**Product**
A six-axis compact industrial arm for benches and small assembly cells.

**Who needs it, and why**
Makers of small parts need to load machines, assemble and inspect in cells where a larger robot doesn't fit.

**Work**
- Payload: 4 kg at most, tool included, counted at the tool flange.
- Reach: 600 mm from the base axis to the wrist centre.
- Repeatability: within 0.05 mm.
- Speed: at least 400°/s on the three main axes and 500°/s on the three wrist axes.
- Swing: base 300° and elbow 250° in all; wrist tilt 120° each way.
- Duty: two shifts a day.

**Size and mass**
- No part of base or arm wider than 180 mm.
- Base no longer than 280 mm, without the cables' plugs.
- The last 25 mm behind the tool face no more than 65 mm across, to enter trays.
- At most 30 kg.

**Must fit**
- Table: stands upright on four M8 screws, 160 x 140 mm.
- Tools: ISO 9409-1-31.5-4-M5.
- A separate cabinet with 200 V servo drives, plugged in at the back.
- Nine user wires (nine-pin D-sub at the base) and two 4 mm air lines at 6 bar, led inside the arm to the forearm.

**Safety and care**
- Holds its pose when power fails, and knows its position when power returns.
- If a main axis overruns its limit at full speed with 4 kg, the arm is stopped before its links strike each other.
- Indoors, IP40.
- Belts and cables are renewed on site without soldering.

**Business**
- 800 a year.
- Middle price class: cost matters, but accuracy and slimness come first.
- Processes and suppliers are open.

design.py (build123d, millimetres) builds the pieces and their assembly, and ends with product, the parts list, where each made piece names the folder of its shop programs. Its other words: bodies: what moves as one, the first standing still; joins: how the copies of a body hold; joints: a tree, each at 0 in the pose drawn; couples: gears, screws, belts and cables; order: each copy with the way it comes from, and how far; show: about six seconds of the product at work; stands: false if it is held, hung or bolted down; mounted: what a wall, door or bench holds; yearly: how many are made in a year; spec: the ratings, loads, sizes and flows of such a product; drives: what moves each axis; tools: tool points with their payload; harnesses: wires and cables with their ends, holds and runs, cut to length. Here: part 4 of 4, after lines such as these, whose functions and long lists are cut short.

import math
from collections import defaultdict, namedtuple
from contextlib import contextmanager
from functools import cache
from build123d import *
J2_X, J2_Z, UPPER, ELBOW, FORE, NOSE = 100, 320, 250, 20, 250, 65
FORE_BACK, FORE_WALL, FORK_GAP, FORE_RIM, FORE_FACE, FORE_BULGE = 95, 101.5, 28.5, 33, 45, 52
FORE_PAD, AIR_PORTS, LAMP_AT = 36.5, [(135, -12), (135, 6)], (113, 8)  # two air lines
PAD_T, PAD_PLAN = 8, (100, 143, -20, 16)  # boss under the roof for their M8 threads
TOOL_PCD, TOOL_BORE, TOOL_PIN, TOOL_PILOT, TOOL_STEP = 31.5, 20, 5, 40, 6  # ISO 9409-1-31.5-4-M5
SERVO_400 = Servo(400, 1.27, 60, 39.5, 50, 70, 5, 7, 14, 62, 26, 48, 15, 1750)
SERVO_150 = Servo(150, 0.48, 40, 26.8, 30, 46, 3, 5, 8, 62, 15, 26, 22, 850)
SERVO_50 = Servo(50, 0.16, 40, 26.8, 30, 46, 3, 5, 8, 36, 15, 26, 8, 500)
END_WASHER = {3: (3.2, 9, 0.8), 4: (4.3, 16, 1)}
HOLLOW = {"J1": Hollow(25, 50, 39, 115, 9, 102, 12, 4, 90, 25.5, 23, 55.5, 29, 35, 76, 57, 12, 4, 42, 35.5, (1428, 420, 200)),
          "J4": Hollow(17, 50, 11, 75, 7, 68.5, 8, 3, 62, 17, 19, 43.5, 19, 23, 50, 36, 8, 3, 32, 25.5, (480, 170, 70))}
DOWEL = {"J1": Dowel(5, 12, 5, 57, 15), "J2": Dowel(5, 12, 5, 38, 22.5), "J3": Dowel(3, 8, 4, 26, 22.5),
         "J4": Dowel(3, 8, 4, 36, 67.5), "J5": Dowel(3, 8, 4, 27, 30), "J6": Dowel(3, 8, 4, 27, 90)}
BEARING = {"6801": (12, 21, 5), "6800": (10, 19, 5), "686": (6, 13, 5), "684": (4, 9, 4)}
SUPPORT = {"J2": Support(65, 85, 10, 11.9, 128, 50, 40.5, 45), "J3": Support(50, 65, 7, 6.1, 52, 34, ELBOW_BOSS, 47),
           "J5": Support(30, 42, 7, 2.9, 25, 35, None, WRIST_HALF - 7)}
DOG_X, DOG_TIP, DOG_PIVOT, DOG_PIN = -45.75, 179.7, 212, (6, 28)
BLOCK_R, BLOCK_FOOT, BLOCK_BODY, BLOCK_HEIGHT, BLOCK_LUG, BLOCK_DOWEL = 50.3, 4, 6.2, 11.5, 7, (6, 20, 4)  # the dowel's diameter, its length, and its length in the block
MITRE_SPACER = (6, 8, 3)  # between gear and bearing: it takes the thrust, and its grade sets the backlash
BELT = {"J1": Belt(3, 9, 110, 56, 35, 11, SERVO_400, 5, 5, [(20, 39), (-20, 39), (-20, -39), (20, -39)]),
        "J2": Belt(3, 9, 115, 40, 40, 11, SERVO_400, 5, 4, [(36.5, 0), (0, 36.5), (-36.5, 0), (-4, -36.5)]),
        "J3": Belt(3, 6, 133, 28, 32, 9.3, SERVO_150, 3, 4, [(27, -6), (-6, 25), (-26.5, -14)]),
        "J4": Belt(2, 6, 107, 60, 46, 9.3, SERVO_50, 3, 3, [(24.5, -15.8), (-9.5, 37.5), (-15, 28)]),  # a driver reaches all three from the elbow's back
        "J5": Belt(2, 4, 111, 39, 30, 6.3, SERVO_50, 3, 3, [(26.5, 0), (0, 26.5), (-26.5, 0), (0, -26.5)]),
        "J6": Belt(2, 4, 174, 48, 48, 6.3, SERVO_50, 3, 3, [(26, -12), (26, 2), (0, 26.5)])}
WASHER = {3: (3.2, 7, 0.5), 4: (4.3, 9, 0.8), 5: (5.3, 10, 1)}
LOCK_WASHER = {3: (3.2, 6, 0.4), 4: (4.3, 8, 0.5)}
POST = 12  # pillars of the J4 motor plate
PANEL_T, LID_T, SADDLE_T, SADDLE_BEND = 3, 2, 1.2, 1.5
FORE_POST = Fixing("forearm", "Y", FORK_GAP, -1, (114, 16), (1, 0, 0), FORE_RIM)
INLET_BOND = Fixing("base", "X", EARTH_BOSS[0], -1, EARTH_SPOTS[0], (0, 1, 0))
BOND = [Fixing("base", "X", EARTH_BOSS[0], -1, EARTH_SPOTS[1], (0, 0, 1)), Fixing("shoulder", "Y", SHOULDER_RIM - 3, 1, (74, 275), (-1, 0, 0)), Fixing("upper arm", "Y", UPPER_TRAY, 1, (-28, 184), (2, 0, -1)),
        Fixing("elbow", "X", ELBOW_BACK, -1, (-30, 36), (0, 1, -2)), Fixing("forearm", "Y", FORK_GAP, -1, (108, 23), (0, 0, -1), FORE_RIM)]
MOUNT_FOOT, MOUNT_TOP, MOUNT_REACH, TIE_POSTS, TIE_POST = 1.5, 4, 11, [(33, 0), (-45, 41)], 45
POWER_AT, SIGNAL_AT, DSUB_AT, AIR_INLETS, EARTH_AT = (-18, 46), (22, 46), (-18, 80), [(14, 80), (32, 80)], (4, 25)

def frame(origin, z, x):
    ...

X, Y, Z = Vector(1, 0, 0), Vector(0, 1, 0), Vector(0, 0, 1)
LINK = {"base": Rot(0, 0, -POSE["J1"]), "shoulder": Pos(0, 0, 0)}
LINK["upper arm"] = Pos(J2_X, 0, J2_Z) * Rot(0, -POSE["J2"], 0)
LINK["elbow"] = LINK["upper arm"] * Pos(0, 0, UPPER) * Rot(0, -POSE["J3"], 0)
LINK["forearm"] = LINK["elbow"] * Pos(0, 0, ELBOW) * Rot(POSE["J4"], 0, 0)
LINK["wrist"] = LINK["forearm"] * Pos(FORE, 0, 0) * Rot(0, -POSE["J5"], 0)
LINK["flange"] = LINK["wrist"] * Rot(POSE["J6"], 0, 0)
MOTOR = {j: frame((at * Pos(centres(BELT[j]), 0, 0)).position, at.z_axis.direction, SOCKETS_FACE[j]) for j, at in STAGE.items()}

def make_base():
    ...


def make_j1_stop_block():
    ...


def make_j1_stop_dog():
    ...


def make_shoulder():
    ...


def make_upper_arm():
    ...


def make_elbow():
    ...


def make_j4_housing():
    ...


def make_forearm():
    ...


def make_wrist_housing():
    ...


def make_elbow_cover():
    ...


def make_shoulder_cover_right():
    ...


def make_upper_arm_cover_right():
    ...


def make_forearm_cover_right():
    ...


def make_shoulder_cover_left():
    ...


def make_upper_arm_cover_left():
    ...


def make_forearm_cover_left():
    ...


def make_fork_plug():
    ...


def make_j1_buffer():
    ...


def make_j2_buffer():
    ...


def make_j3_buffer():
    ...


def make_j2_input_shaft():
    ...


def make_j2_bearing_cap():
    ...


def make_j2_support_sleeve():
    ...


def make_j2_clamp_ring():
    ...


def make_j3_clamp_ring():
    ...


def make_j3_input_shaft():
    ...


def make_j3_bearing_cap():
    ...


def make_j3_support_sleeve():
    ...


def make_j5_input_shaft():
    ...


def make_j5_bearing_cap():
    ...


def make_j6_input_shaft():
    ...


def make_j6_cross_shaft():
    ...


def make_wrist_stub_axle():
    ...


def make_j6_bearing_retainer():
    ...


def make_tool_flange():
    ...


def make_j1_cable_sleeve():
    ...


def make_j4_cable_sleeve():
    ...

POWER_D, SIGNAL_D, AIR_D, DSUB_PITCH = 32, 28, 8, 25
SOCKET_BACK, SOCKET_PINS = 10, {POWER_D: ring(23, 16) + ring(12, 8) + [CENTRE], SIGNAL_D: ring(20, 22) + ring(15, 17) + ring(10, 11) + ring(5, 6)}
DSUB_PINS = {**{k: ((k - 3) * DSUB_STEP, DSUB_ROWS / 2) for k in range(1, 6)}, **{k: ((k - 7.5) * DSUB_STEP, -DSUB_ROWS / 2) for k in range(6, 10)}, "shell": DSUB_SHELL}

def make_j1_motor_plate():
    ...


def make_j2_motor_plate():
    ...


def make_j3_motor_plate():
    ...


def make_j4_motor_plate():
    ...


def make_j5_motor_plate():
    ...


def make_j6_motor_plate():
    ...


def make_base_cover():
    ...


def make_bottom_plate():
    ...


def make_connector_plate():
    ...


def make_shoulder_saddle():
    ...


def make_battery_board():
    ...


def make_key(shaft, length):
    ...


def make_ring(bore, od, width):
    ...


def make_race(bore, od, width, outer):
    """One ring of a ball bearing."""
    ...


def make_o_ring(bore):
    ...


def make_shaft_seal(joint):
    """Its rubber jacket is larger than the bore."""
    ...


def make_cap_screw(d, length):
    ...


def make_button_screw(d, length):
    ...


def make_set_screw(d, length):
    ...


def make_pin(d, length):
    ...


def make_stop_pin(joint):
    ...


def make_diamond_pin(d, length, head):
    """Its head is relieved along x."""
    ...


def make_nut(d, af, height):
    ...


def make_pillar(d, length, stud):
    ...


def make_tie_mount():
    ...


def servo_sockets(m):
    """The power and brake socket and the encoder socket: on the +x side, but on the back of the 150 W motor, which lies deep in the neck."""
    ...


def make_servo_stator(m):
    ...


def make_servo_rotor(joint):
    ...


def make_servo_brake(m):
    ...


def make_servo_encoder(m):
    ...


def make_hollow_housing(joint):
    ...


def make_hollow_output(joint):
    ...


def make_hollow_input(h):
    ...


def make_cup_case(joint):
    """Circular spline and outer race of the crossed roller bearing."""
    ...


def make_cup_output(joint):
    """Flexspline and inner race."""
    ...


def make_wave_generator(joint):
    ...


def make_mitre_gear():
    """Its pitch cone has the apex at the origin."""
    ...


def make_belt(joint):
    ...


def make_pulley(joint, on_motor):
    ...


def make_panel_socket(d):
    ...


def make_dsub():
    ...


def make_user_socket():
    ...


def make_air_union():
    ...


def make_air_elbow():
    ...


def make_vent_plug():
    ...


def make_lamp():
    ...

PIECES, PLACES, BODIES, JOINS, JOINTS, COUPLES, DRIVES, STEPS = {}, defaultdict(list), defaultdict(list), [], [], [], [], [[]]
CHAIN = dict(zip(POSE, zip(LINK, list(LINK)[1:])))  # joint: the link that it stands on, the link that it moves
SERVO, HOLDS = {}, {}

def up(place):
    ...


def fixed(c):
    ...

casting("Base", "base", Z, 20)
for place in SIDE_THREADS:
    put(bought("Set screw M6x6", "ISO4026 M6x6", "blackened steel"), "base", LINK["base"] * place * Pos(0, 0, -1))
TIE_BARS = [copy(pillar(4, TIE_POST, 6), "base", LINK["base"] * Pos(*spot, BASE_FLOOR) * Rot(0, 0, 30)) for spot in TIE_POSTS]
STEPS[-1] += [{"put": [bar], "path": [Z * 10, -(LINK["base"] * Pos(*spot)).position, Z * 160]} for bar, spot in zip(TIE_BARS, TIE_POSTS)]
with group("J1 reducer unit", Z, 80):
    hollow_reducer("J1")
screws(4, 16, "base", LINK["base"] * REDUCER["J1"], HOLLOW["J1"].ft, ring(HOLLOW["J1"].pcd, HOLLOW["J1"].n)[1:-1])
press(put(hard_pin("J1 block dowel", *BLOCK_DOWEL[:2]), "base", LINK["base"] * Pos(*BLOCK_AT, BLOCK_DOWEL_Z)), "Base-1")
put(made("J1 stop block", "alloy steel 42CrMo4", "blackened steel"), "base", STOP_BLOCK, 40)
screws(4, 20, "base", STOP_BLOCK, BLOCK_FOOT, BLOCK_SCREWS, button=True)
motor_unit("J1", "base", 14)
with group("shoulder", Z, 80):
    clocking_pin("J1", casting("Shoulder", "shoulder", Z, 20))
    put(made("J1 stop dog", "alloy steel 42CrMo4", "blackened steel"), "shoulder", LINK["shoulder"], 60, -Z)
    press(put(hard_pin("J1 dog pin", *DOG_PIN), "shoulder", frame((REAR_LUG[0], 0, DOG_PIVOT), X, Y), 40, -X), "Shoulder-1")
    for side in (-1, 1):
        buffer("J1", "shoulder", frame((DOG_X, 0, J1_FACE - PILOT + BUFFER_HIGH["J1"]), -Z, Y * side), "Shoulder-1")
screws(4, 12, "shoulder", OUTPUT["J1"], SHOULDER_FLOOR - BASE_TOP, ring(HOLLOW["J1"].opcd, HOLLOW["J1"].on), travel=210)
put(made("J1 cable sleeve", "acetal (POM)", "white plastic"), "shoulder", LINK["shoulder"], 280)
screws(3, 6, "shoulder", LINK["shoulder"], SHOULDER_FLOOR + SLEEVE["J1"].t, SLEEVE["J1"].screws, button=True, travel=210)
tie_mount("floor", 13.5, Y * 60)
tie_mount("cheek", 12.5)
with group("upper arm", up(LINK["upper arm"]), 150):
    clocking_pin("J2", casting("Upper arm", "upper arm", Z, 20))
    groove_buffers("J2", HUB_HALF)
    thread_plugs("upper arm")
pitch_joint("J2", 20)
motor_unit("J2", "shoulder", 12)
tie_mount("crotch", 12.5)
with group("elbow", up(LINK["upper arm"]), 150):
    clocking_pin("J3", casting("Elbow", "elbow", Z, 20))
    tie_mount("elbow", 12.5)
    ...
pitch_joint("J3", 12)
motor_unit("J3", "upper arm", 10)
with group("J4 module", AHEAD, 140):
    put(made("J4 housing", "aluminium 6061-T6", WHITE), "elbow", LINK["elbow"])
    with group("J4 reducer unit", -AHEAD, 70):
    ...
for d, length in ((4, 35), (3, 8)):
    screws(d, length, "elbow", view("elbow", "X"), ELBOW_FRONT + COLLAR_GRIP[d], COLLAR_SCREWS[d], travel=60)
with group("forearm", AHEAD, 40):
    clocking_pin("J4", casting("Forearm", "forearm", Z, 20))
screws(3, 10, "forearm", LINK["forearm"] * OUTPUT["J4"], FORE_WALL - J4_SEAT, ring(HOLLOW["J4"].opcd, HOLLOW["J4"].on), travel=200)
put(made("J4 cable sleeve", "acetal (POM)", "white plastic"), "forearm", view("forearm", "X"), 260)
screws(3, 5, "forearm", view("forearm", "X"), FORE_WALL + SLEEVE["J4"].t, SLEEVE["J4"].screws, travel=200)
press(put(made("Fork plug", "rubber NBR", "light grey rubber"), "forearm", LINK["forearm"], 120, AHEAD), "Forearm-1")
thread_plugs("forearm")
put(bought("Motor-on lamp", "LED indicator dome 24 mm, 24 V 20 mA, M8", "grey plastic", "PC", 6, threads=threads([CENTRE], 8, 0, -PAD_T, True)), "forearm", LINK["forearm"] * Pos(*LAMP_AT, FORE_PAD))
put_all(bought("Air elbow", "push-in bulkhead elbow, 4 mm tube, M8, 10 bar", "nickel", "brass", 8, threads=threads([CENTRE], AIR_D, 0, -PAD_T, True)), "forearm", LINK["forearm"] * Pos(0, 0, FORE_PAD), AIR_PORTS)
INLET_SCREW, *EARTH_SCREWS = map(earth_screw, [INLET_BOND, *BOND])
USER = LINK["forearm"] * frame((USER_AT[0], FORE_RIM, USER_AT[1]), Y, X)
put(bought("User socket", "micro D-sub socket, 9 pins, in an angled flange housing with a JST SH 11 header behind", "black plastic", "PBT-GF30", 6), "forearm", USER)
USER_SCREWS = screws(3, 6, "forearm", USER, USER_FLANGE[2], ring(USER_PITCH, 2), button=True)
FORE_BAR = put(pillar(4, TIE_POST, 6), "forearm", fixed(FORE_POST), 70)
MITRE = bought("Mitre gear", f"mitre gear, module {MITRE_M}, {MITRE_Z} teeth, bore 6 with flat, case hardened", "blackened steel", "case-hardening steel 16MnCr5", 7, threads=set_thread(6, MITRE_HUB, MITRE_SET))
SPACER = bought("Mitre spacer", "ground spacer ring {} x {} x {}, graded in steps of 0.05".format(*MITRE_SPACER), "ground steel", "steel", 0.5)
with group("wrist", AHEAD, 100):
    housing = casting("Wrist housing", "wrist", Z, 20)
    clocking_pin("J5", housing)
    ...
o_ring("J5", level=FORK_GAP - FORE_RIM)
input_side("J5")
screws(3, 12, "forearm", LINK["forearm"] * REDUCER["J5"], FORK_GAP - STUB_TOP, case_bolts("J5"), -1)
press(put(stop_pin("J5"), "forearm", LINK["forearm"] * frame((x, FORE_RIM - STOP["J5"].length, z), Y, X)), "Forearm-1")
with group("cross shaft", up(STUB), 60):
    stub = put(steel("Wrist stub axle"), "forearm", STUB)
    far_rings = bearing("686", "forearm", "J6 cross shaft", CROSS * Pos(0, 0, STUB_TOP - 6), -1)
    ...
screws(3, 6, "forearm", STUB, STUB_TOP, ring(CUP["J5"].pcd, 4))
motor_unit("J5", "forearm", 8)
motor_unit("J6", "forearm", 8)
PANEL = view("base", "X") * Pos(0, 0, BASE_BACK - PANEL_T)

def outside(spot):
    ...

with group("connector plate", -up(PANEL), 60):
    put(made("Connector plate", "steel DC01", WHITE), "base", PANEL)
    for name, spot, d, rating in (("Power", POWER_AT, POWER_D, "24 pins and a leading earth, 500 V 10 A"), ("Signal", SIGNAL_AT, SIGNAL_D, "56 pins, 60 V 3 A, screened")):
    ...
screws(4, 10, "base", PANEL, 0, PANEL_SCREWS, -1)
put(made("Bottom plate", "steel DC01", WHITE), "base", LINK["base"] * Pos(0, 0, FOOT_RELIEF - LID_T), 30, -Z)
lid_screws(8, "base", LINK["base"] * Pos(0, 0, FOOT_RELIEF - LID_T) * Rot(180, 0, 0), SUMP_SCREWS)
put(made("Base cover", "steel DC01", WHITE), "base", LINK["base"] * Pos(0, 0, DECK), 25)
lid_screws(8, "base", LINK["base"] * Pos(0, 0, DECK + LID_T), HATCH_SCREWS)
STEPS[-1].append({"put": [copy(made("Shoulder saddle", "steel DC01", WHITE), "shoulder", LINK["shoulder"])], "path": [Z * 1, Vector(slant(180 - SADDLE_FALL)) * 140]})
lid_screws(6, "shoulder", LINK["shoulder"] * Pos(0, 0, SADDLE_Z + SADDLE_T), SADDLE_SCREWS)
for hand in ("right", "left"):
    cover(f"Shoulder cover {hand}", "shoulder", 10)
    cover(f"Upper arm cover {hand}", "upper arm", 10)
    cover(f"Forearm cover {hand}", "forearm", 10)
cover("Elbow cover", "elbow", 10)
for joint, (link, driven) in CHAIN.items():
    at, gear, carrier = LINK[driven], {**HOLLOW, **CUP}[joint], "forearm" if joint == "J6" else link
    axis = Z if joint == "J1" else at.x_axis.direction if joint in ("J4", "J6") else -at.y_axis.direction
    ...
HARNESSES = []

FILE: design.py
def harness(name, after, **more):
    HARNESSES.append({"name": name, "after": after, "ends": {}, "runs": [], "wires": [], "cables": [], **more})
    return HARNESSES[-1]


def at(link, x, y, z):
    return (LINK[link] * Pos(x, y, z)).position


def heading(link, way):
    return (at(link, *way) - at(link, 0, 0, 0)).normalized()


def end(loom, name, piece, by, place, **more):
    loom["ends"][name] = {**({"on": piece} if piece else {}), "by": by, "at": place.position, "out": up(place), "row": place.x_axis.direction, **more}


def earth_ring(loom, name, screw, c, **more):
    end(loom, name, screw, "ring M4", fixed(c) * frame((0, 0, 0), X, Z), mm2=2.5, **more)


def earth_wires(loom, *pins):
    loom["wires"] += [["PE", a, b, "AWG18 PTFE flex green-yellow"] for a, b in zip(pins, pins[1:])]


def plug_pair(lead, name, by, y, z):
    for loom, other, way in ((lead, ARM, -X), (ARM, lead, X)):
        end(loom, name, None, by, LINK["base"] * frame((PAIRS_X, y, z), way, Z), mates=f"{other['name']}.{name}", after="@connector plate")


def wire(lead, net, source, pair, load, size, *amps):
    """From a socket's pin, over a plug pair, to its load."""
    lead["wires"].append([net, source, pair, size, *amps])
    ARM["wires"].append([net, pair, load, size, *amps])


def cable(lead, kind, d, source, pair, load, cores):
    """Each core is its net, its pins at the socket, the plug pair and the load, its colour and its current."""
    lead["cables"].append({"kind": kind, "d": d, "from": source, "to": pair, "cores": [[net, str(a), str(b), *rest] for net, a, b, _, *rest in cores]})
    ARM["cables"].append({"kind": kind, "d": d, "from": pair, "to": load, "cores": [[net, str(b), str(c), *rest] for net, _, b, c, *rest in cores]})


def breakout(name, link, spot, way):
    HOLDS[name] = {"at": at(link, *spot), "along": heading(link, way)}


def via(link, *spots):
    return [at(link, *spot) for spot in spots]


def braided(*run):
    return {"via": run, "cover": "braid"}


ARM = harness("Arm", USER_SCREWS[-1], holds=HOLDS)
POWER_LEAD, SIGNAL_LEAD, USER_LEAD = (harness(f"{name} lead", BOARD_SCREWS[-1]) for name in ("Power", "Signal", "User"))
for lead, name, spot, d in ((POWER_LEAD, "power", POWER_AT, POWER_D), (SIGNAL_LEAD, "signal", SIGNAL_AT, SIGNAL_D)):
    back = PANEL * Pos(*spot, SOCKET_BACK)
    end(lead, name, f"{name.capitalize()} socket-1", "solder", back, pins={str(k): (back * Pos(*p)).position for k, p in enumerate(SOCKET_PINS[d], 1)})
end(USER_LEAD, "user in", "User plug-1", "solder", PANEL * Pos(*DSUB_AT, 5), pins={str(k): (outside(DSUB_AT) * Pos(*p, -5)).position for k, p in DSUB_PINS.items()})
end(POWER_LEAD, "stud", EARTH, "ring M4", PANEL * frame((*EARTH_AT, PANEL_T), -X, Z), mm2=2.5)
earth_ring(POWER_LEAD, "inlet earth", INLET_SCREW, INLET_BOND, after="@connector plate")
earth_wires(POWER_LEAD, "power.25", "stud.1", "inlet earth.1")
SIGNAL_LEAD["ends"]["battery"] = {"board": "Battery board-1", "ref": "J1"}
PAIRS_X = -96
plug_pair(POWER_LEAD, "motors", "Micro-Fit 2x12", -39, 52)
plug_pair(USER_LEAD, "user", "DF11 12", -39, 84)
plug_pair(SIGNAL_LEAD, "arm encoders", "DF11 28", 38, 58)
plug_pair(SIGNAL_LEAD, "base encoders", "DF11 14", 38, 84)
plug_pair(SIGNAL_LEAD, "brakes", "Micro-Fit 2x7", 38, 29)

end(ARM, "user out", "User socket-1", "JST SH 11", USER * Pos(0, 0, FORK_GAP - FORE_RIM) * Rot(180, 0, 0))
end(ARM, "lamp", "Motor-on lamp-1", "JST GH 2", LINK["forearm"] * Pos(*LAMP_AT, FORE_PAD - PAD_T) * Rot(180, 0, 0))
for c, screw in zip(BOND, EARTH_SCREWS):
    earth_ring(ARM, f"{c.link} earth", screw, c)
earth_wires(ARM, *(f"{c.link} earth.1" for c in BOND))
for k, port in enumerate(AIR_PORTS, 1):
    end(ARM, f"air in {k}", f"Air union-{k}", "fitting", PANEL * Pos(*AIR_INLETS[k - 1], 12))
    end(ARM, f"air out {k}", f"Air elbow-{k}", "fitting", LINK["forearm"] * Pos(*port, FORE_PAD - PAD_T) * Rot(180, 0, 0))
    ARM["cables"].append({"kind": "PU hose 4x2.5", "d": 4, "from": f"air in {k}", "to": f"air out {k}"})
# The plugs on a motor's side are angled: the motor's wires and the encoder's cable leave toward the shaft (1) or away from it (-1).
EXITS = {"J1": (-1, 1), "J2": (-1, -1), "J3": (0, 0), "J4": (-1, -1), "J5": (1, 1), "J6": (1, -1)}
ENCODER_CORES = [("+5V", "red", 0.1), ("0V", "black", 0.1), ("{} SD+", "blue", 0.02), ("{} SD-", "violet", 0.02), ("BAT+", "orange", 0.001), ("BAT-", "brown", 0.001), ("SCREEN", "grey", 0)]
for k, (joint, belt) in enumerate(BELT.items()):
    m, motor, encoder, place = belt.motor, f"{joint} motor", f"{joint} encoder", LINK[CHAIN["J5" if joint == "J6" else joint][0]] * MOTOR[joint]
    gauge, amps = {400: (22, 2.8), 150: (24, 1.5), 50: (26, 0.6)}[m.watts]
    for name, piece, plug, socket, way in zip((motor, encoder), (SERVO[joint][3 * (m is SERVO_150)], SERVO[joint][3]), ("Mini-Fit 2x4" if m.side > 40 else "Micro-Fit 2x4", "JST GH 7"), servo_sockets(m), EXITS[joint]):
        end(ARM, name, piece, plug, place * socket, keyed=f"marker sleeve {joint}", **({"exit": up(place) * way} if way else {}))
    for n, (net, pin, colour, *load) in enumerate(((f"{joint} U", 1, "red", amps), (f"{joint} V", 2, "white", amps), (f"{joint} W", 5, "black", amps), ("PE", 6, "green-yellow")), 4 * k + 1):
        wire(POWER_LEAD, net, f"power.{n}", f"motors.{n}", f"{motor}.{pin}", f"AWG{gauge} PTFE flex 600 V {colour}", *load)
    for n, (pole, pin, brake, cell) in enumerate((("+", 4, "yellow", "orange"), ("-", 8, "blue", "brown"))):
        wire(SIGNAL_LEAD, f"{joint} BRAKE{pole}", f"signal.{9 * k + 8 + n}", f"brakes.{2 * k + 1 + n}", f"{motor}.{pin}", f"AWG26 PTFE flex 600 V {brake}", 0.3)
        SIGNAL_LEAD["wires"].append([f"BAT{pole}", f"battery.{2 * k + 1 + n}", f"signal.{9 * k + 5 + n}", f"AWG28 PTFE flex {cell}", 0.001])
    pair, first = ("base encoders", 7 * k) if k < 2 else ("arm encoders", 7 * (k - 2))
    cable(SIGNAL_LEAD, "7x0.05 screened PTFE robot cable, three pairs and drain, 600 V jacket", 2.2, "signal", pair, encoder,
          [(net.format(joint), 9 * k + pin, first + pin, pin, colour, load) for pin, (net, colour, load) in enumerate(ENCODER_CORES, 1)])
for n, (pole, colour) in enumerate((("+", "red"), ("-", "black")), 1):
    wire(SIGNAL_LEAD, f"LAMP{pole}", f"signal.{54 + n}", f"brakes.{12 + n}", f"lamp.{n}", f"AWG26 PTFE flex 600 V {colour}", 0.02)
for pins, drain in ((range(1, 6), 10), (range(6, 10), 11)):
    cable(USER_LEAD, "6x0.05 screened PTFE robot cable, five cores and drain, 600 V jacket", 2.1, "user in", "user", "user out",
          [*((f"USER{pin}", pin, pin, pin, "white", 0.5) for pin in pins), ("USER SCREEN", "shell", drain, drain, "grey", 0)])

breakout("right lane", "base", (-56, -39, 44), (2, 0, -1))
breakout("sump", "base", (-12, -26, 26), X)
HOLDS["left lane"] = {"tie": TIE_BARS[1], "at": at("base", TIE_POSTS[1][0] - 5.3, TIE_POSTS[1][1] - 8, 26), "along": heading("base", (3, -2, -3))}
HOLDS["base"] = {"tie": TIE_BARS[0], "at": at("base", TIE_POSTS[0][0] - 10.3, 0, 34), "along": heading("base", (0, 5, 2))}
HOLDS["forearm"] = {"tie": FORE_BAR, "after": FORE_BAR, "at": at("forearm", FORE_POST.spot[0], -1, FORE_POST.spot[1] - 9), "along": heading("forearm", (8, -2, 2))}

POWER_LEAD["runs"] = [["power", 60, *via("base", (-136, -30, 49)), "motors"], ["power", 60, *via("base", (-138, -12, 38), (-146, -20, 24)), "stud"],
                      ["stud", 80, *via("base", (-150, -22, 22), (-146, -4, 22), (-138, 0, 24)), "inlet earth"]]
USER_LEAD["runs"] = [["user in", 65, *via("base", (-135, -28, 82)), "user"]]
SIGNAL_LEAD["runs"] = [["signal", 60, *via("base", (-132, 31, 51)), "arm encoders"], ["signal", 75, *via("base", (-133, 29, 58), (-120, 37, 76)), "base encoders"],
                       ["signal", 60, *via("base", (-132, 31, 40)), "brakes"], ["battery", 80, *via("base", (-133, 3, 88), (-135, 10, 58)), "signal"]]
ARM["runs"] = [
    ["motors", 35, "right lane"], ["user", 60, *via("base", (-74, -39, 68)), "right lane"],
    ["arm encoders", 60, "left lane"], ["base encoders", 80, *via("base", (-72, 39, 68)), "left lane"], ["brakes", 50, *via("base", (-68, 40, 37)), "left lane"],
    ["base earth", 130, *via("base", (-136, 43, 56), (-100, 45, 60)), "left lane"],
    ["air in 1", 175, *via("base", (-133, 25, 86), (-112, 40, 98), (-86, 42, 97), (-68, 42, 66)), "left lane"], ["air in 2", 160, *via("base", (-127, 41, 90), (-100, 45, 102), (-76, 45, 78)), "left lane"],
    ["right lane", 52, "sump"], ["left lane", 90, *via("base", (-38, 14, 15), (-33, -15, 20)), "sump"], ["sump", 52, "base"],
    ["right lane", 75, *via("base", (-42, -30, 38), (-46, -12, 38), (-54, -2, 48)), "J1 motor"], ["base encoders", 95, *via("base", (-72, 37, 77), (-58, 22, 62), (-61, 3, 47)), "J1 encoder"],
    braided("base", 335, *via("base", (9, 26, 44), (-19, 23, 54), (-28, -4, 63), (-9, -25, 73), (14, -16, 85), (9, 2, 101), (0, 0, 122)), *via("shoulder", (-1, -3, 180), (-2, 10, 204)), "floor"),  # J1
    ["floor", 120, *via("shoulder", (-4, 60, 215), (-16, 63, 238), (-6, 61, 264), (12, 60, 274)), "cheek"],
    ["floor", 110, *via("shoulder", (-4, 57, 215), (-16, 58, 238), (-18, 46, 255), (-18, 26, 258)), "J2 motor"], ["floor", 85, *via("shoulder", (-3, 58, 212), (-12, 67, 230), (-13, 62, 249)), "J2 encoder"],
    braided("cheek", 285, *via("shoulder", (70, 65, 298), (98, 58, 320)), *via("upper arm", (4, 32, -4), (-14, 20, 26), (-38, 20, 66), (-33, 42, 89), (-21, 63, 106), (0, 62, 126)), "crotch"),  # J2
    ["crotch", 95, *via("upper arm", (4, 62, 156), (-6, 62, 156), (-12, 63, 130), (-16, 58, 111)), "J3 motor"],
    ["crotch", 135, *via("upper arm", (2, 62, 160), (-11, 62, 165), (-22, 63, 150), (-12, 66, 126), (4, 60, 111)), "J3 encoder"],
    braided("crotch", 240, *via("upper arm", (-13, 63, 222), (3, 48, 252)), *via("elbow", (4, 27, 2), (-14, 9, 4), (-38, 6, -1)), "elbow"),  # J3
    ["elbow", 110, *via("elbow", (-28, 18, -49), (-24, 31, -34), (-20, 28, -12), (-6, 22, -5)), "J4 motor"], ["elbow", 90, *via("elbow", (-27, 18, -48), (-27, 30, -34), (-30, 24, -16), (-25, 15, -9)), "J4 encoder"],
    braided("elbow", 445, *via("elbow", (-44, 12, -48), (-42, 29, -10), (-34, 24, 16), (-44, -2, 36), (-46, -13, 17), (-50, -27, -10), (-50, -10, -34), (-53, 8, -8), (-38, 12, 19), (-16, 0, 22), (2, 2, 24)),
            *via("forearm", (42, 0, 0), (96, 0, 0)), "forearm"),  # J4
    ["forearm", 36, "air out 1"], ["forearm", 35, "air out 2"],
    ["forearm", 68, *via("forearm", (138, -14, 13), (150, -21, 19)), "J5 motor"], ["forearm", 65, *via("forearm", (138, -6, 14), (152, 6, 18)), "J5 encoder"],
    ["forearm", 75, *via("forearm", (136, -4, 13), (141, 10, 12), (132, 22, 9)), "J6 motor"], ["forearm", 130, *via("forearm", (133, -16, 19), (134, -36, 20), (127, -44, 8)), "J6 encoder"],
    ["forearm", 47, *via("forearm", (133, 2, 18)), "user out"], ["forearm", 65, *via("forearm", (128, 2, 14), (124, 13, 12), (109, 12, 12)), "lamp"],
    ["cheek", 37, "shoulder earth"], ["crotch", 49, *via("upper arm", (0, 58, 166)), "upper arm earth"],
    ["elbow", 100, *via("elbow", (-31, -12, -29), (-33, -30, -25), (-41, -32, -4), (-50, -24, 17)), "elbow earth"], ["forearm", 70, *via("forearm", (130, 2, 14), (128, 20, 12), (114, 25, 5)), "forearm earth"]]


def placed(name, piece):
    return [place * piece for place in PLACES[name]]


if __name__ == "__main__":
    assembly = Compound(children=[
        *placed("Base", make_base()),  # Base
        *placed("Set screw M6x6", make_set_screw(6, 6)),  # Set screw M6x6
        *placed("Pillar M4x45", make_pillar(4, TIE_POST, 6)),  # Pillar M4x45
        *placed("J1 reducer housing", make_hollow_housing("J1")),  # J1 reducer housing
        *placed("J1 reducer output", make_hollow_output("J1")),  # J1 reducer output
        *placed("J1 wave generator", make_hollow_input(HOLLOW["J1"])),  # J1 wave generator
        *placed("Diamond pin 5x12", make_diamond_pin(*DOWEL["J1"][:3])),  # Diamond pin 5x12
        *placed("J1 input pulley", make_pulley("J1", on_motor=False)),  # J1 input pulley
        *placed("Cap screw M3x10", make_cap_screw(3, 10)),  # Cap screw M3x10
        *placed("Cap screw M4x16", make_cap_screw(4, 16)),  # Cap screw M4x16
        *placed("J1 block dowel", make_pin(*BLOCK_DOWEL[:2])),  # J1 block dowel
        *placed("J1 stop block", make_j1_stop_block()),  # J1 stop block
        *placed("J1 buffer", make_j1_buffer()),  # J1 buffer
        *placed("Button screw M4x20", make_button_screw(4, 20)),  # Button screw M4x20
        *placed("Servo 400 W stator", make_servo_stator(SERVO_400)),  # Servo 400 W stator
        *placed("J1 servo rotor", make_servo_rotor("J1")),  # J1 servo rotor
        *placed("Servo 400 W brake", make_servo_brake(SERVO_400)),  # Servo 400 W brake
        *placed("Servo 400 W encoder", make_servo_encoder(SERVO_400)),  # Servo 400 W encoder
        *placed("J1 motor plate", make_j1_motor_plate()),  # J1 motor plate
        *placed("Cap screw M5x12", make_cap_screw(5, 12)),  # Cap screw M5x12
        *placed("Key 5x5x10", make_key(14, 10)),  # Key 5x5x10
        *placed("J1 motor pulley", make_pulley("J1", on_motor=True)),  # J1 motor pulley
        *placed("End washer M4", make_ring(*END_WASHER[4])),  # End washer M4
        *placed("Button screw M4x8", make_button_screw(4, 8)),  # Button screw M4x8
        *placed("Washer M5", make_ring(*WASHER[5])),  # Washer M5
        *placed("Cap screw M5x14", make_cap_screw(5, 14)),  # Cap screw M5x14
        *placed("J1 belt", make_belt("J1")),  # J1 belt
        *placed("Shoulder", make_shoulder()),  # Shoulder
        *placed("J1 stop dog", make_j1_stop_dog()),  # J1 stop dog
        *placed("J1 dog pin", make_pin(*DOG_PIN)),  # J1 dog pin
        *placed("Cap screw M4x12", make_cap_screw(4, 12)),  # Cap screw M4x12
        *placed("J1 cable sleeve", make_j1_cable_sleeve()),  # J1 cable sleeve
        *placed("Button screw M3x6", make_button_screw(3, 6)),  # Button screw M3x6
        *placed("Tie mount", make_tie_mount()),  # Tie mount
        *placed("Cap screw M4x6", make_cap_screw(4, 6)),  # Cap screw M4x6
        *placed("Upper arm", make_upper_arm()),  # Upper arm
        *placed("J2 buffer", make_j2_buffer()),  # J2 buffer
        *placed("J2 reducer housing", make_cup_case("J2")),  # J2 reducer housing
        *placed("J2 reducer output", make_cup_output("J2")),  # J2 reducer output
        *placed("Bearing 6800 outer ring", make_race(*BEARING["6800"], outer=True)),  # Bearing 6800 outer ring
        *placed("Bearing 6800 inner ring", make_race(*BEARING["6800"], outer=False)),  # Bearing 6800 inner ring
        *placed("O-ring 66x1", make_o_ring(66)),  # O-ring 66x1
        *placed("J2 bearing cap", make_j2_bearing_cap()),  # J2 bearing cap
        *placed("J2 shaft seal", make_shaft_seal("J2")),  # J2 shaft seal
        *placed("Vent plug", make_vent_plug()),  # Vent plug
        *placed("Set screw M5x5", make_set_screw(5, 5)),  # Set screw M5x5
        *placed("J2 input shaft", make_j2_input_shaft()),  # J2 input shaft
        *placed("Bearing 6801 outer ring", make_race(*BEARING["6801"], outer=True)),  # Bearing 6801 outer ring
        *placed("Bearing 6801 inner ring", make_race(*BEARING["6801"], outer=False)),  # Bearing 6801 inner ring
        *placed("Key 4x4x14", make_key(12, 14)),  # Key 4x4x14
        *placed("J2 wave generator", make_wave_generator("J2")),  # J2 wave generator
        *placed("Key 3x3x10", make_key(10, 10)),  # Key 3x3x10
        *placed("J2 input pulley", make_pulley("J2", on_motor=False)),  # J2 input pulley
        *placed("Cap screw M4x10", make_cap_screw(4, 10)),  # Cap screw M4x10
        *placed("J2 clamp ring", make_j2_clamp_ring()),  # J2 clamp ring
        *placed("Cap screw M6x20", make_cap_screw(6, 20)),  # Cap screw M6x20
        *placed("J2 support bearing outer ring", make_race(*SUPPORT["J2"][:3], outer=True)),  # J2 support bearing outer ring
        *placed("J2 support bearing inner ring", make_race(*SUPPORT["J2"][:3], outer=False)),  # J2 support bearing inner ring
        *placed("J2 support sleeve", make_j2_support_sleeve()),  # J2 support sleeve
        *placed("J2 stop pin", make_stop_pin("J2")),  # J2 stop pin
        *placed("J2 servo rotor", make_servo_rotor("J2")),  # J2 servo rotor
        *placed("J2 motor plate", make_j2_motor_plate()),  # J2 motor plate
        *placed("J2 motor pulley", make_pulley("J2", on_motor=True)),  # J2 motor pulley
        *placed("Washer M4", make_ring(*WASHER[4])),  # Washer M4
        *placed("J2 belt", make_belt("J2")),  # J2 belt
        *placed("Elbow", make_elbow()),  # Elbow
        *placed("J3 buffer", make_j3_buffer()),  # J3 buffer
        *placed("Diamond pin 3x8", make_diamond_pin(*DOWEL["J3"][:3])),  # Diamond pin 3x8
        *placed("Dowel 3x8", make_pin(3, 8)),  # Dowel 3x8
        *placed("J3 reducer housing", make_cup_case("J3")),  # J3 reducer housing
        *placed("J3 reducer output", make_cup_output("J3")),  # J3 reducer output
        *placed("Bearing 686 outer ring", make_race(*BEARING["686"], outer=True)),  # Bearing 686 outer ring
        *placed("Bearing 686 inner ring", make_race(*BEARING["686"], outer=False)),  # Bearing 686 inner ring
        *placed("O-ring 45x1", make_o_ring(45)),  # O-ring 45x1
        *placed("J3 bearing cap", make_j3_bearing_cap()),  # J3 bearing cap
        *placed("J3 shaft seal", make_shaft_seal("J3")),  # J3 shaft seal
        *placed("J3 input shaft", make_j3_input_shaft()),  # J3 input shaft
        *placed("J3 wave generator", make_wave_generator("J3")),  # J3 wave generator
        *placed("Set screw M4x4", make_set_screw(4, 4)),  # Set screw M4x4
        *placed("Key 3x3x8", make_key(8, 8)),  # Key 3x3x8
        *placed("J3 input pulley", make_pulley("J3", on_motor=False)),  # J3 input pulley
        *placed("End washer M3", make_ring(*END_WASHER[3])),  # End washer M3
        *placed("Cap screw M3x12", make_cap_screw(3, 12)),  # Cap screw M3x12
        *placed("J3 clamp ring", make_j3_clamp_ring()),  # J3 clamp ring
        *placed("J3 support bearing outer ring", make_race(*SUPPORT["J3"][:3], outer=True)),  # J3 support bearing outer ring
        *placed("J3 support bearing inner ring", make_race(*SUPPORT["J3"][:3], outer=False)),  # J3 support bearing inner ring
        *placed("J3 support sleeve", make_j3_support_sleeve()),  # J3 support sleeve
        *placed("J3 stop pin", make_stop_pin("J3")),  # J3 stop pin
        *placed("Servo 150 W stator", make_servo_stator(SERVO_150)),  # Servo 150 W stator
        *placed("J3 servo rotor", make_servo_rotor("J3")),  # J3 servo rotor
        *placed("Servo 150 W brake", make_servo_brake(SERVO_150)),  # Servo 150 W brake
        *placed("Servo 150 W encoder", make_servo_encoder(SERVO_150)),  # Servo 150 W encoder
        *placed("J3 motor plate", make_j3_motor_plate()),  # J3 motor plate
        *placed("Cap screw M3x8", make_cap_screw(3, 8)),  # Cap screw M3x8
        *placed("J3 motor pulley", make_pulley("J3", on_motor=True)),  # J3 motor pulley
        *placed("J3 belt", make_belt("J3")),  # J3 belt
        *placed("J4 housing", make_j4_housing()),  # J4 housing
        *placed("J4 reducer housing", make_hollow_housing("J4")),  # J4 reducer housing
        *placed("J4 reducer output", make_hollow_output("J4")),  # J4 reducer output
        *placed("J4 wave generator", make_hollow_input(HOLLOW["J4"])),  # J4 wave generator
        *placed("J4 input pulley", make_pulley("J4", on_motor=False)),  # J4 input pulley
        *placed("Cap screw M3x6", make_cap_screw(3, 6)),  # Cap screw M3x6
        *placed("Cap screw M3x14", make_cap_screw(3, 14)),  # Cap screw M3x14
        *placed("Button screw M4x6", make_button_screw(4, 6)),  # Button screw M4x6
        *placed("Pillar M3x12", make_pillar(3, POST, 6)),  # Pillar M3x12
        *placed("Servo 50 W stator", make_servo_stator(SERVO_50)),  # Servo 50 W stator
        *placed("J4 servo rotor", make_servo_rotor("J4")),  # J4 servo rotor
        *placed("Servo 50 W brake", make_servo_brake(SERVO_50)),  # Servo 50 W brake
        *placed("Servo 50 W encoder", make_servo_encoder(SERVO_50)),  # Servo 50 W encoder
        *placed("J4 motor plate", make_j4_motor_plate()),  # J4 motor plate
        *placed("J4 motor pulley", make_pulley("J4", on_motor=True)),  # J4 motor pulley
        *placed("Washer M3", make_ring(*WASHER[3])),  # Washer M3
        *placed("J4 belt", make_belt("J4")),  # J4 belt
        *placed("Cap screw M4x35", make_cap_screw(4, 35)),  # Cap screw M4x35
        *placed("Forearm", make_forearm()),  # Forearm
        *placed("J4 cable sleeve", make_j4_cable_sleeve()),  # J4 cable sleeve
        *placed("Cap screw M3x5", make_cap_screw(3, 5)),  # Cap screw M3x5
        *placed("Fork plug", make_fork_plug()),  # Fork plug
        *placed("Motor-on lamp", make_lamp()),  # Motor-on lamp
        *placed("Air elbow", make_air_elbow()),  # Air elbow
        *placed("Earth screw", make_cap_screw(4, 6)),  # Earth screw
        *placed("User socket", make_user_socket()),  # User socket
        *placed("Wrist housing", make_wrist_housing()),  # Wrist housing
        *placed("J5 reducer housing", make_cup_case("J5")),  # J5 reducer housing
        *placed("J5 reducer output", make_cup_output("J5")),  # J5 reducer output
        *placed("Bearing 684 outer ring", make_race(*BEARING["684"], outer=True)),  # Bearing 684 outer ring
        *placed("Bearing 684 inner ring", make_race(*BEARING["684"], outer=False)),  # Bearing 684 inner ring
        *placed("Button screw M3x8", make_button_screw(3, 8)),  # Button screw M3x8
        *placed("O-ring 37x1", make_o_ring(37)),  # O-ring 37x1
        *placed("J6 input shaft", make_j6_input_shaft()),  # J6 input shaft
        *placed("J6 bearing retainer", make_j6_bearing_retainer()),  # J6 bearing retainer
        *placed("J6 wave generator", make_wave_generator("J6")),  # J6 wave generator
        *placed("Set screw M3x4", make_set_screw(3, 4)),  # Set screw M3x4
        *placed("Mitre spacer", make_ring(*MITRE_SPACER)),  # Mitre spacer
        *placed("Mitre gear", make_mitre_gear()),  # Mitre gear
        *placed("Set screw M3x3", make_set_screw(3, 3)),  # Set screw M3x3
        *placed("J6 reducer housing", make_cup_case("J6")),  # J6 reducer housing
        *placed("J6 reducer output", make_cup_output("J6")),  # J6 reducer output
        *placed("Cap screw M3x22", make_cap_screw(3, 22)),  # Cap screw M3x22
        *placed("Tool flange", make_tool_flange()),  # Tool flange
        *placed("J5 support bearing outer ring", make_race(*SUPPORT["J5"][:3], outer=True)),  # J5 support bearing outer ring
        *placed("J5 support bearing inner ring", make_race(*SUPPORT["J5"][:3], outer=False)),  # J5 support bearing inner ring
        *placed("J5 bearing cap", make_j5_bearing_cap()),  # J5 bearing cap
        *placed("J5 input shaft", make_j5_input_shaft()),  # J5 input shaft
        *placed("J5 wave generator", make_wave_generator("J5")),  # J5 wave generator

        *placed("J5 input pulley", make_pulley("J5", on_motor=False)),  # J5 input pulley
        *placed("J5 stop pin", make_stop_pin("J5")),  # J5 stop pin
        *placed("Wrist stub axle", make_wrist_stub_axle()),  # Wrist stub axle
        *placed("J6 cross shaft", make_j6_cross_shaft()),  # J6 cross shaft
        *placed("J6 input pulley", make_pulley("J6", on_motor=False)),  # J6 input pulley
        *placed("J5 servo rotor", make_servo_rotor("J5")),  # J5 servo rotor
        *placed("J5 motor plate", make_j5_motor_plate()),  # J5 motor plate
        *placed("Key 3x3x6", make_key(8, 6)),  # Key 3x3x6
        *placed("J5 motor pulley", make_pulley("J5", on_motor=True)),  # J5 motor pulley
        *placed("J5 belt", make_belt("J5")),  # J5 belt
        *placed("J6 servo rotor", make_servo_rotor("J6")),  # J6 servo rotor
        *placed("J6 motor plate", make_j6_motor_plate()),  # J6 motor plate
        *placed("J6 motor pulley", make_pulley("J6", on_motor=True)),  # J6 motor pulley
        *placed("J6 belt", make_belt("J6")),  # J6 belt
        *placed("Connector plate", make_connector_plate()),  # Connector plate
        *placed("Power socket", make_panel_socket(POWER_D)),  # Power socket
        *placed("Panel nut M32", make_nut(32, 36, 4)),  # Panel nut M32
        *placed("Signal socket", make_panel_socket(SIGNAL_D)),  # Signal socket
        *placed("Panel nut M28", make_nut(28, 32, 4)),  # Panel nut M28
        *placed("User plug", make_dsub()),  # User plug
        *placed("Button screw M3x4", make_button_screw(3, 4)),  # Button screw M3x4
        *placed("Air union", make_air_union()),  # Air union
        *placed("Thin nut M8", make_nut(8, 13, 4)),  # Thin nut M8
        *placed("Earth stud", make_cap_screw(4, 10)),  # Earth stud
        *placed("Lock washer M4", make_ring(*LOCK_WASHER[4])),  # Lock washer M4
        *placed("Lock washer M3", make_ring(*LOCK_WASHER[3])),  # Lock washer M3
        *placed("Earth nut", make_nut(4, 7, 3.2)),  # Earth nut
        *placed("Pillar M3x10", make_pillar(3, 10, 0)),  # Pillar M3x10
        *placed("Battery board", make_battery_board()),  # Battery board
        *placed("Bottom plate", make_bottom_plate()),  # Bottom plate
        *placed("Base cover", make_base_cover()),  # Base cover
        *placed("Shoulder saddle", make_shoulder_saddle()),  # Shoulder saddle
        *placed("Shoulder cover right", make_shoulder_cover_right()),  # Shoulder cover right
        *placed("Upper arm cover right", make_upper_arm_cover_right()),  # Upper arm cover right
        *placed("Forearm cover right", make_forearm_cover_right()),  # Forearm cover right
        *placed("Shoulder cover left", make_shoulder_cover_left()),  # Shoulder cover left
        *placed("Upper arm cover left", make_upper_arm_cover_left()),  # Upper arm cover left
        *placed("Forearm cover left", make_forearm_cover_left()),  # Forearm cover left
        *placed("Elbow cover", make_elbow_cover()),  # Elbow cover
    ])

product = {
    "name": "Six-axis compact industrial arm, 4 kg, 600 mm",
    "yearly": 800,
    "pieces": PIECES,
    "bodies": BODIES,
    "joins": JOINS,
    "joints": JOINTS,
    "couples": COUPLES,
    "drives": DRIVES,
    "tools": [{"on": "Tool flange-1", "at": (LINK["flange"] * Pos(NOSE, 0, 0)).position, "payload_kg": 4}],
    "harnesses": HARNESSES,
    "order": STEPS[0],
    "show": [{"move": {"J1": 10, "J2": -55, "J3": 21, "J5": 5, "J6": 40}, "seconds": 1.1},
             {"move": {"J2": -78, "J3": 37, "J5": 12}, "seconds": 0.6},
             {"move": {"J2": -30, "J3": 24, "J5": -23}, "seconds": 0.7},
             {"move": {"J1": -52, "J2": -6, "J3": 30, "J4": 90, "J5": 110, "J6": -180}, "seconds": 1.2},
             {"move": {"J6": 200}, "seconds": 0.7},
             {"move": {"J1": -165, "J2": -72, "J3": 33, "J4": 0, "J5": 10, "J6": 90}, "seconds": 1.3},
             {"move": {"J1": 0, "J2": 0, "J3": 0, "J5": 0, "J6": 0}, "seconds": 1.2}],
    "stands": False,
    "mounted": ["Base-1"],
    "spec": {"grams": 27000, "ip": 40, "mates": [["Tool flange-1", f"PCD {TOOL_PCD}"]]},
}
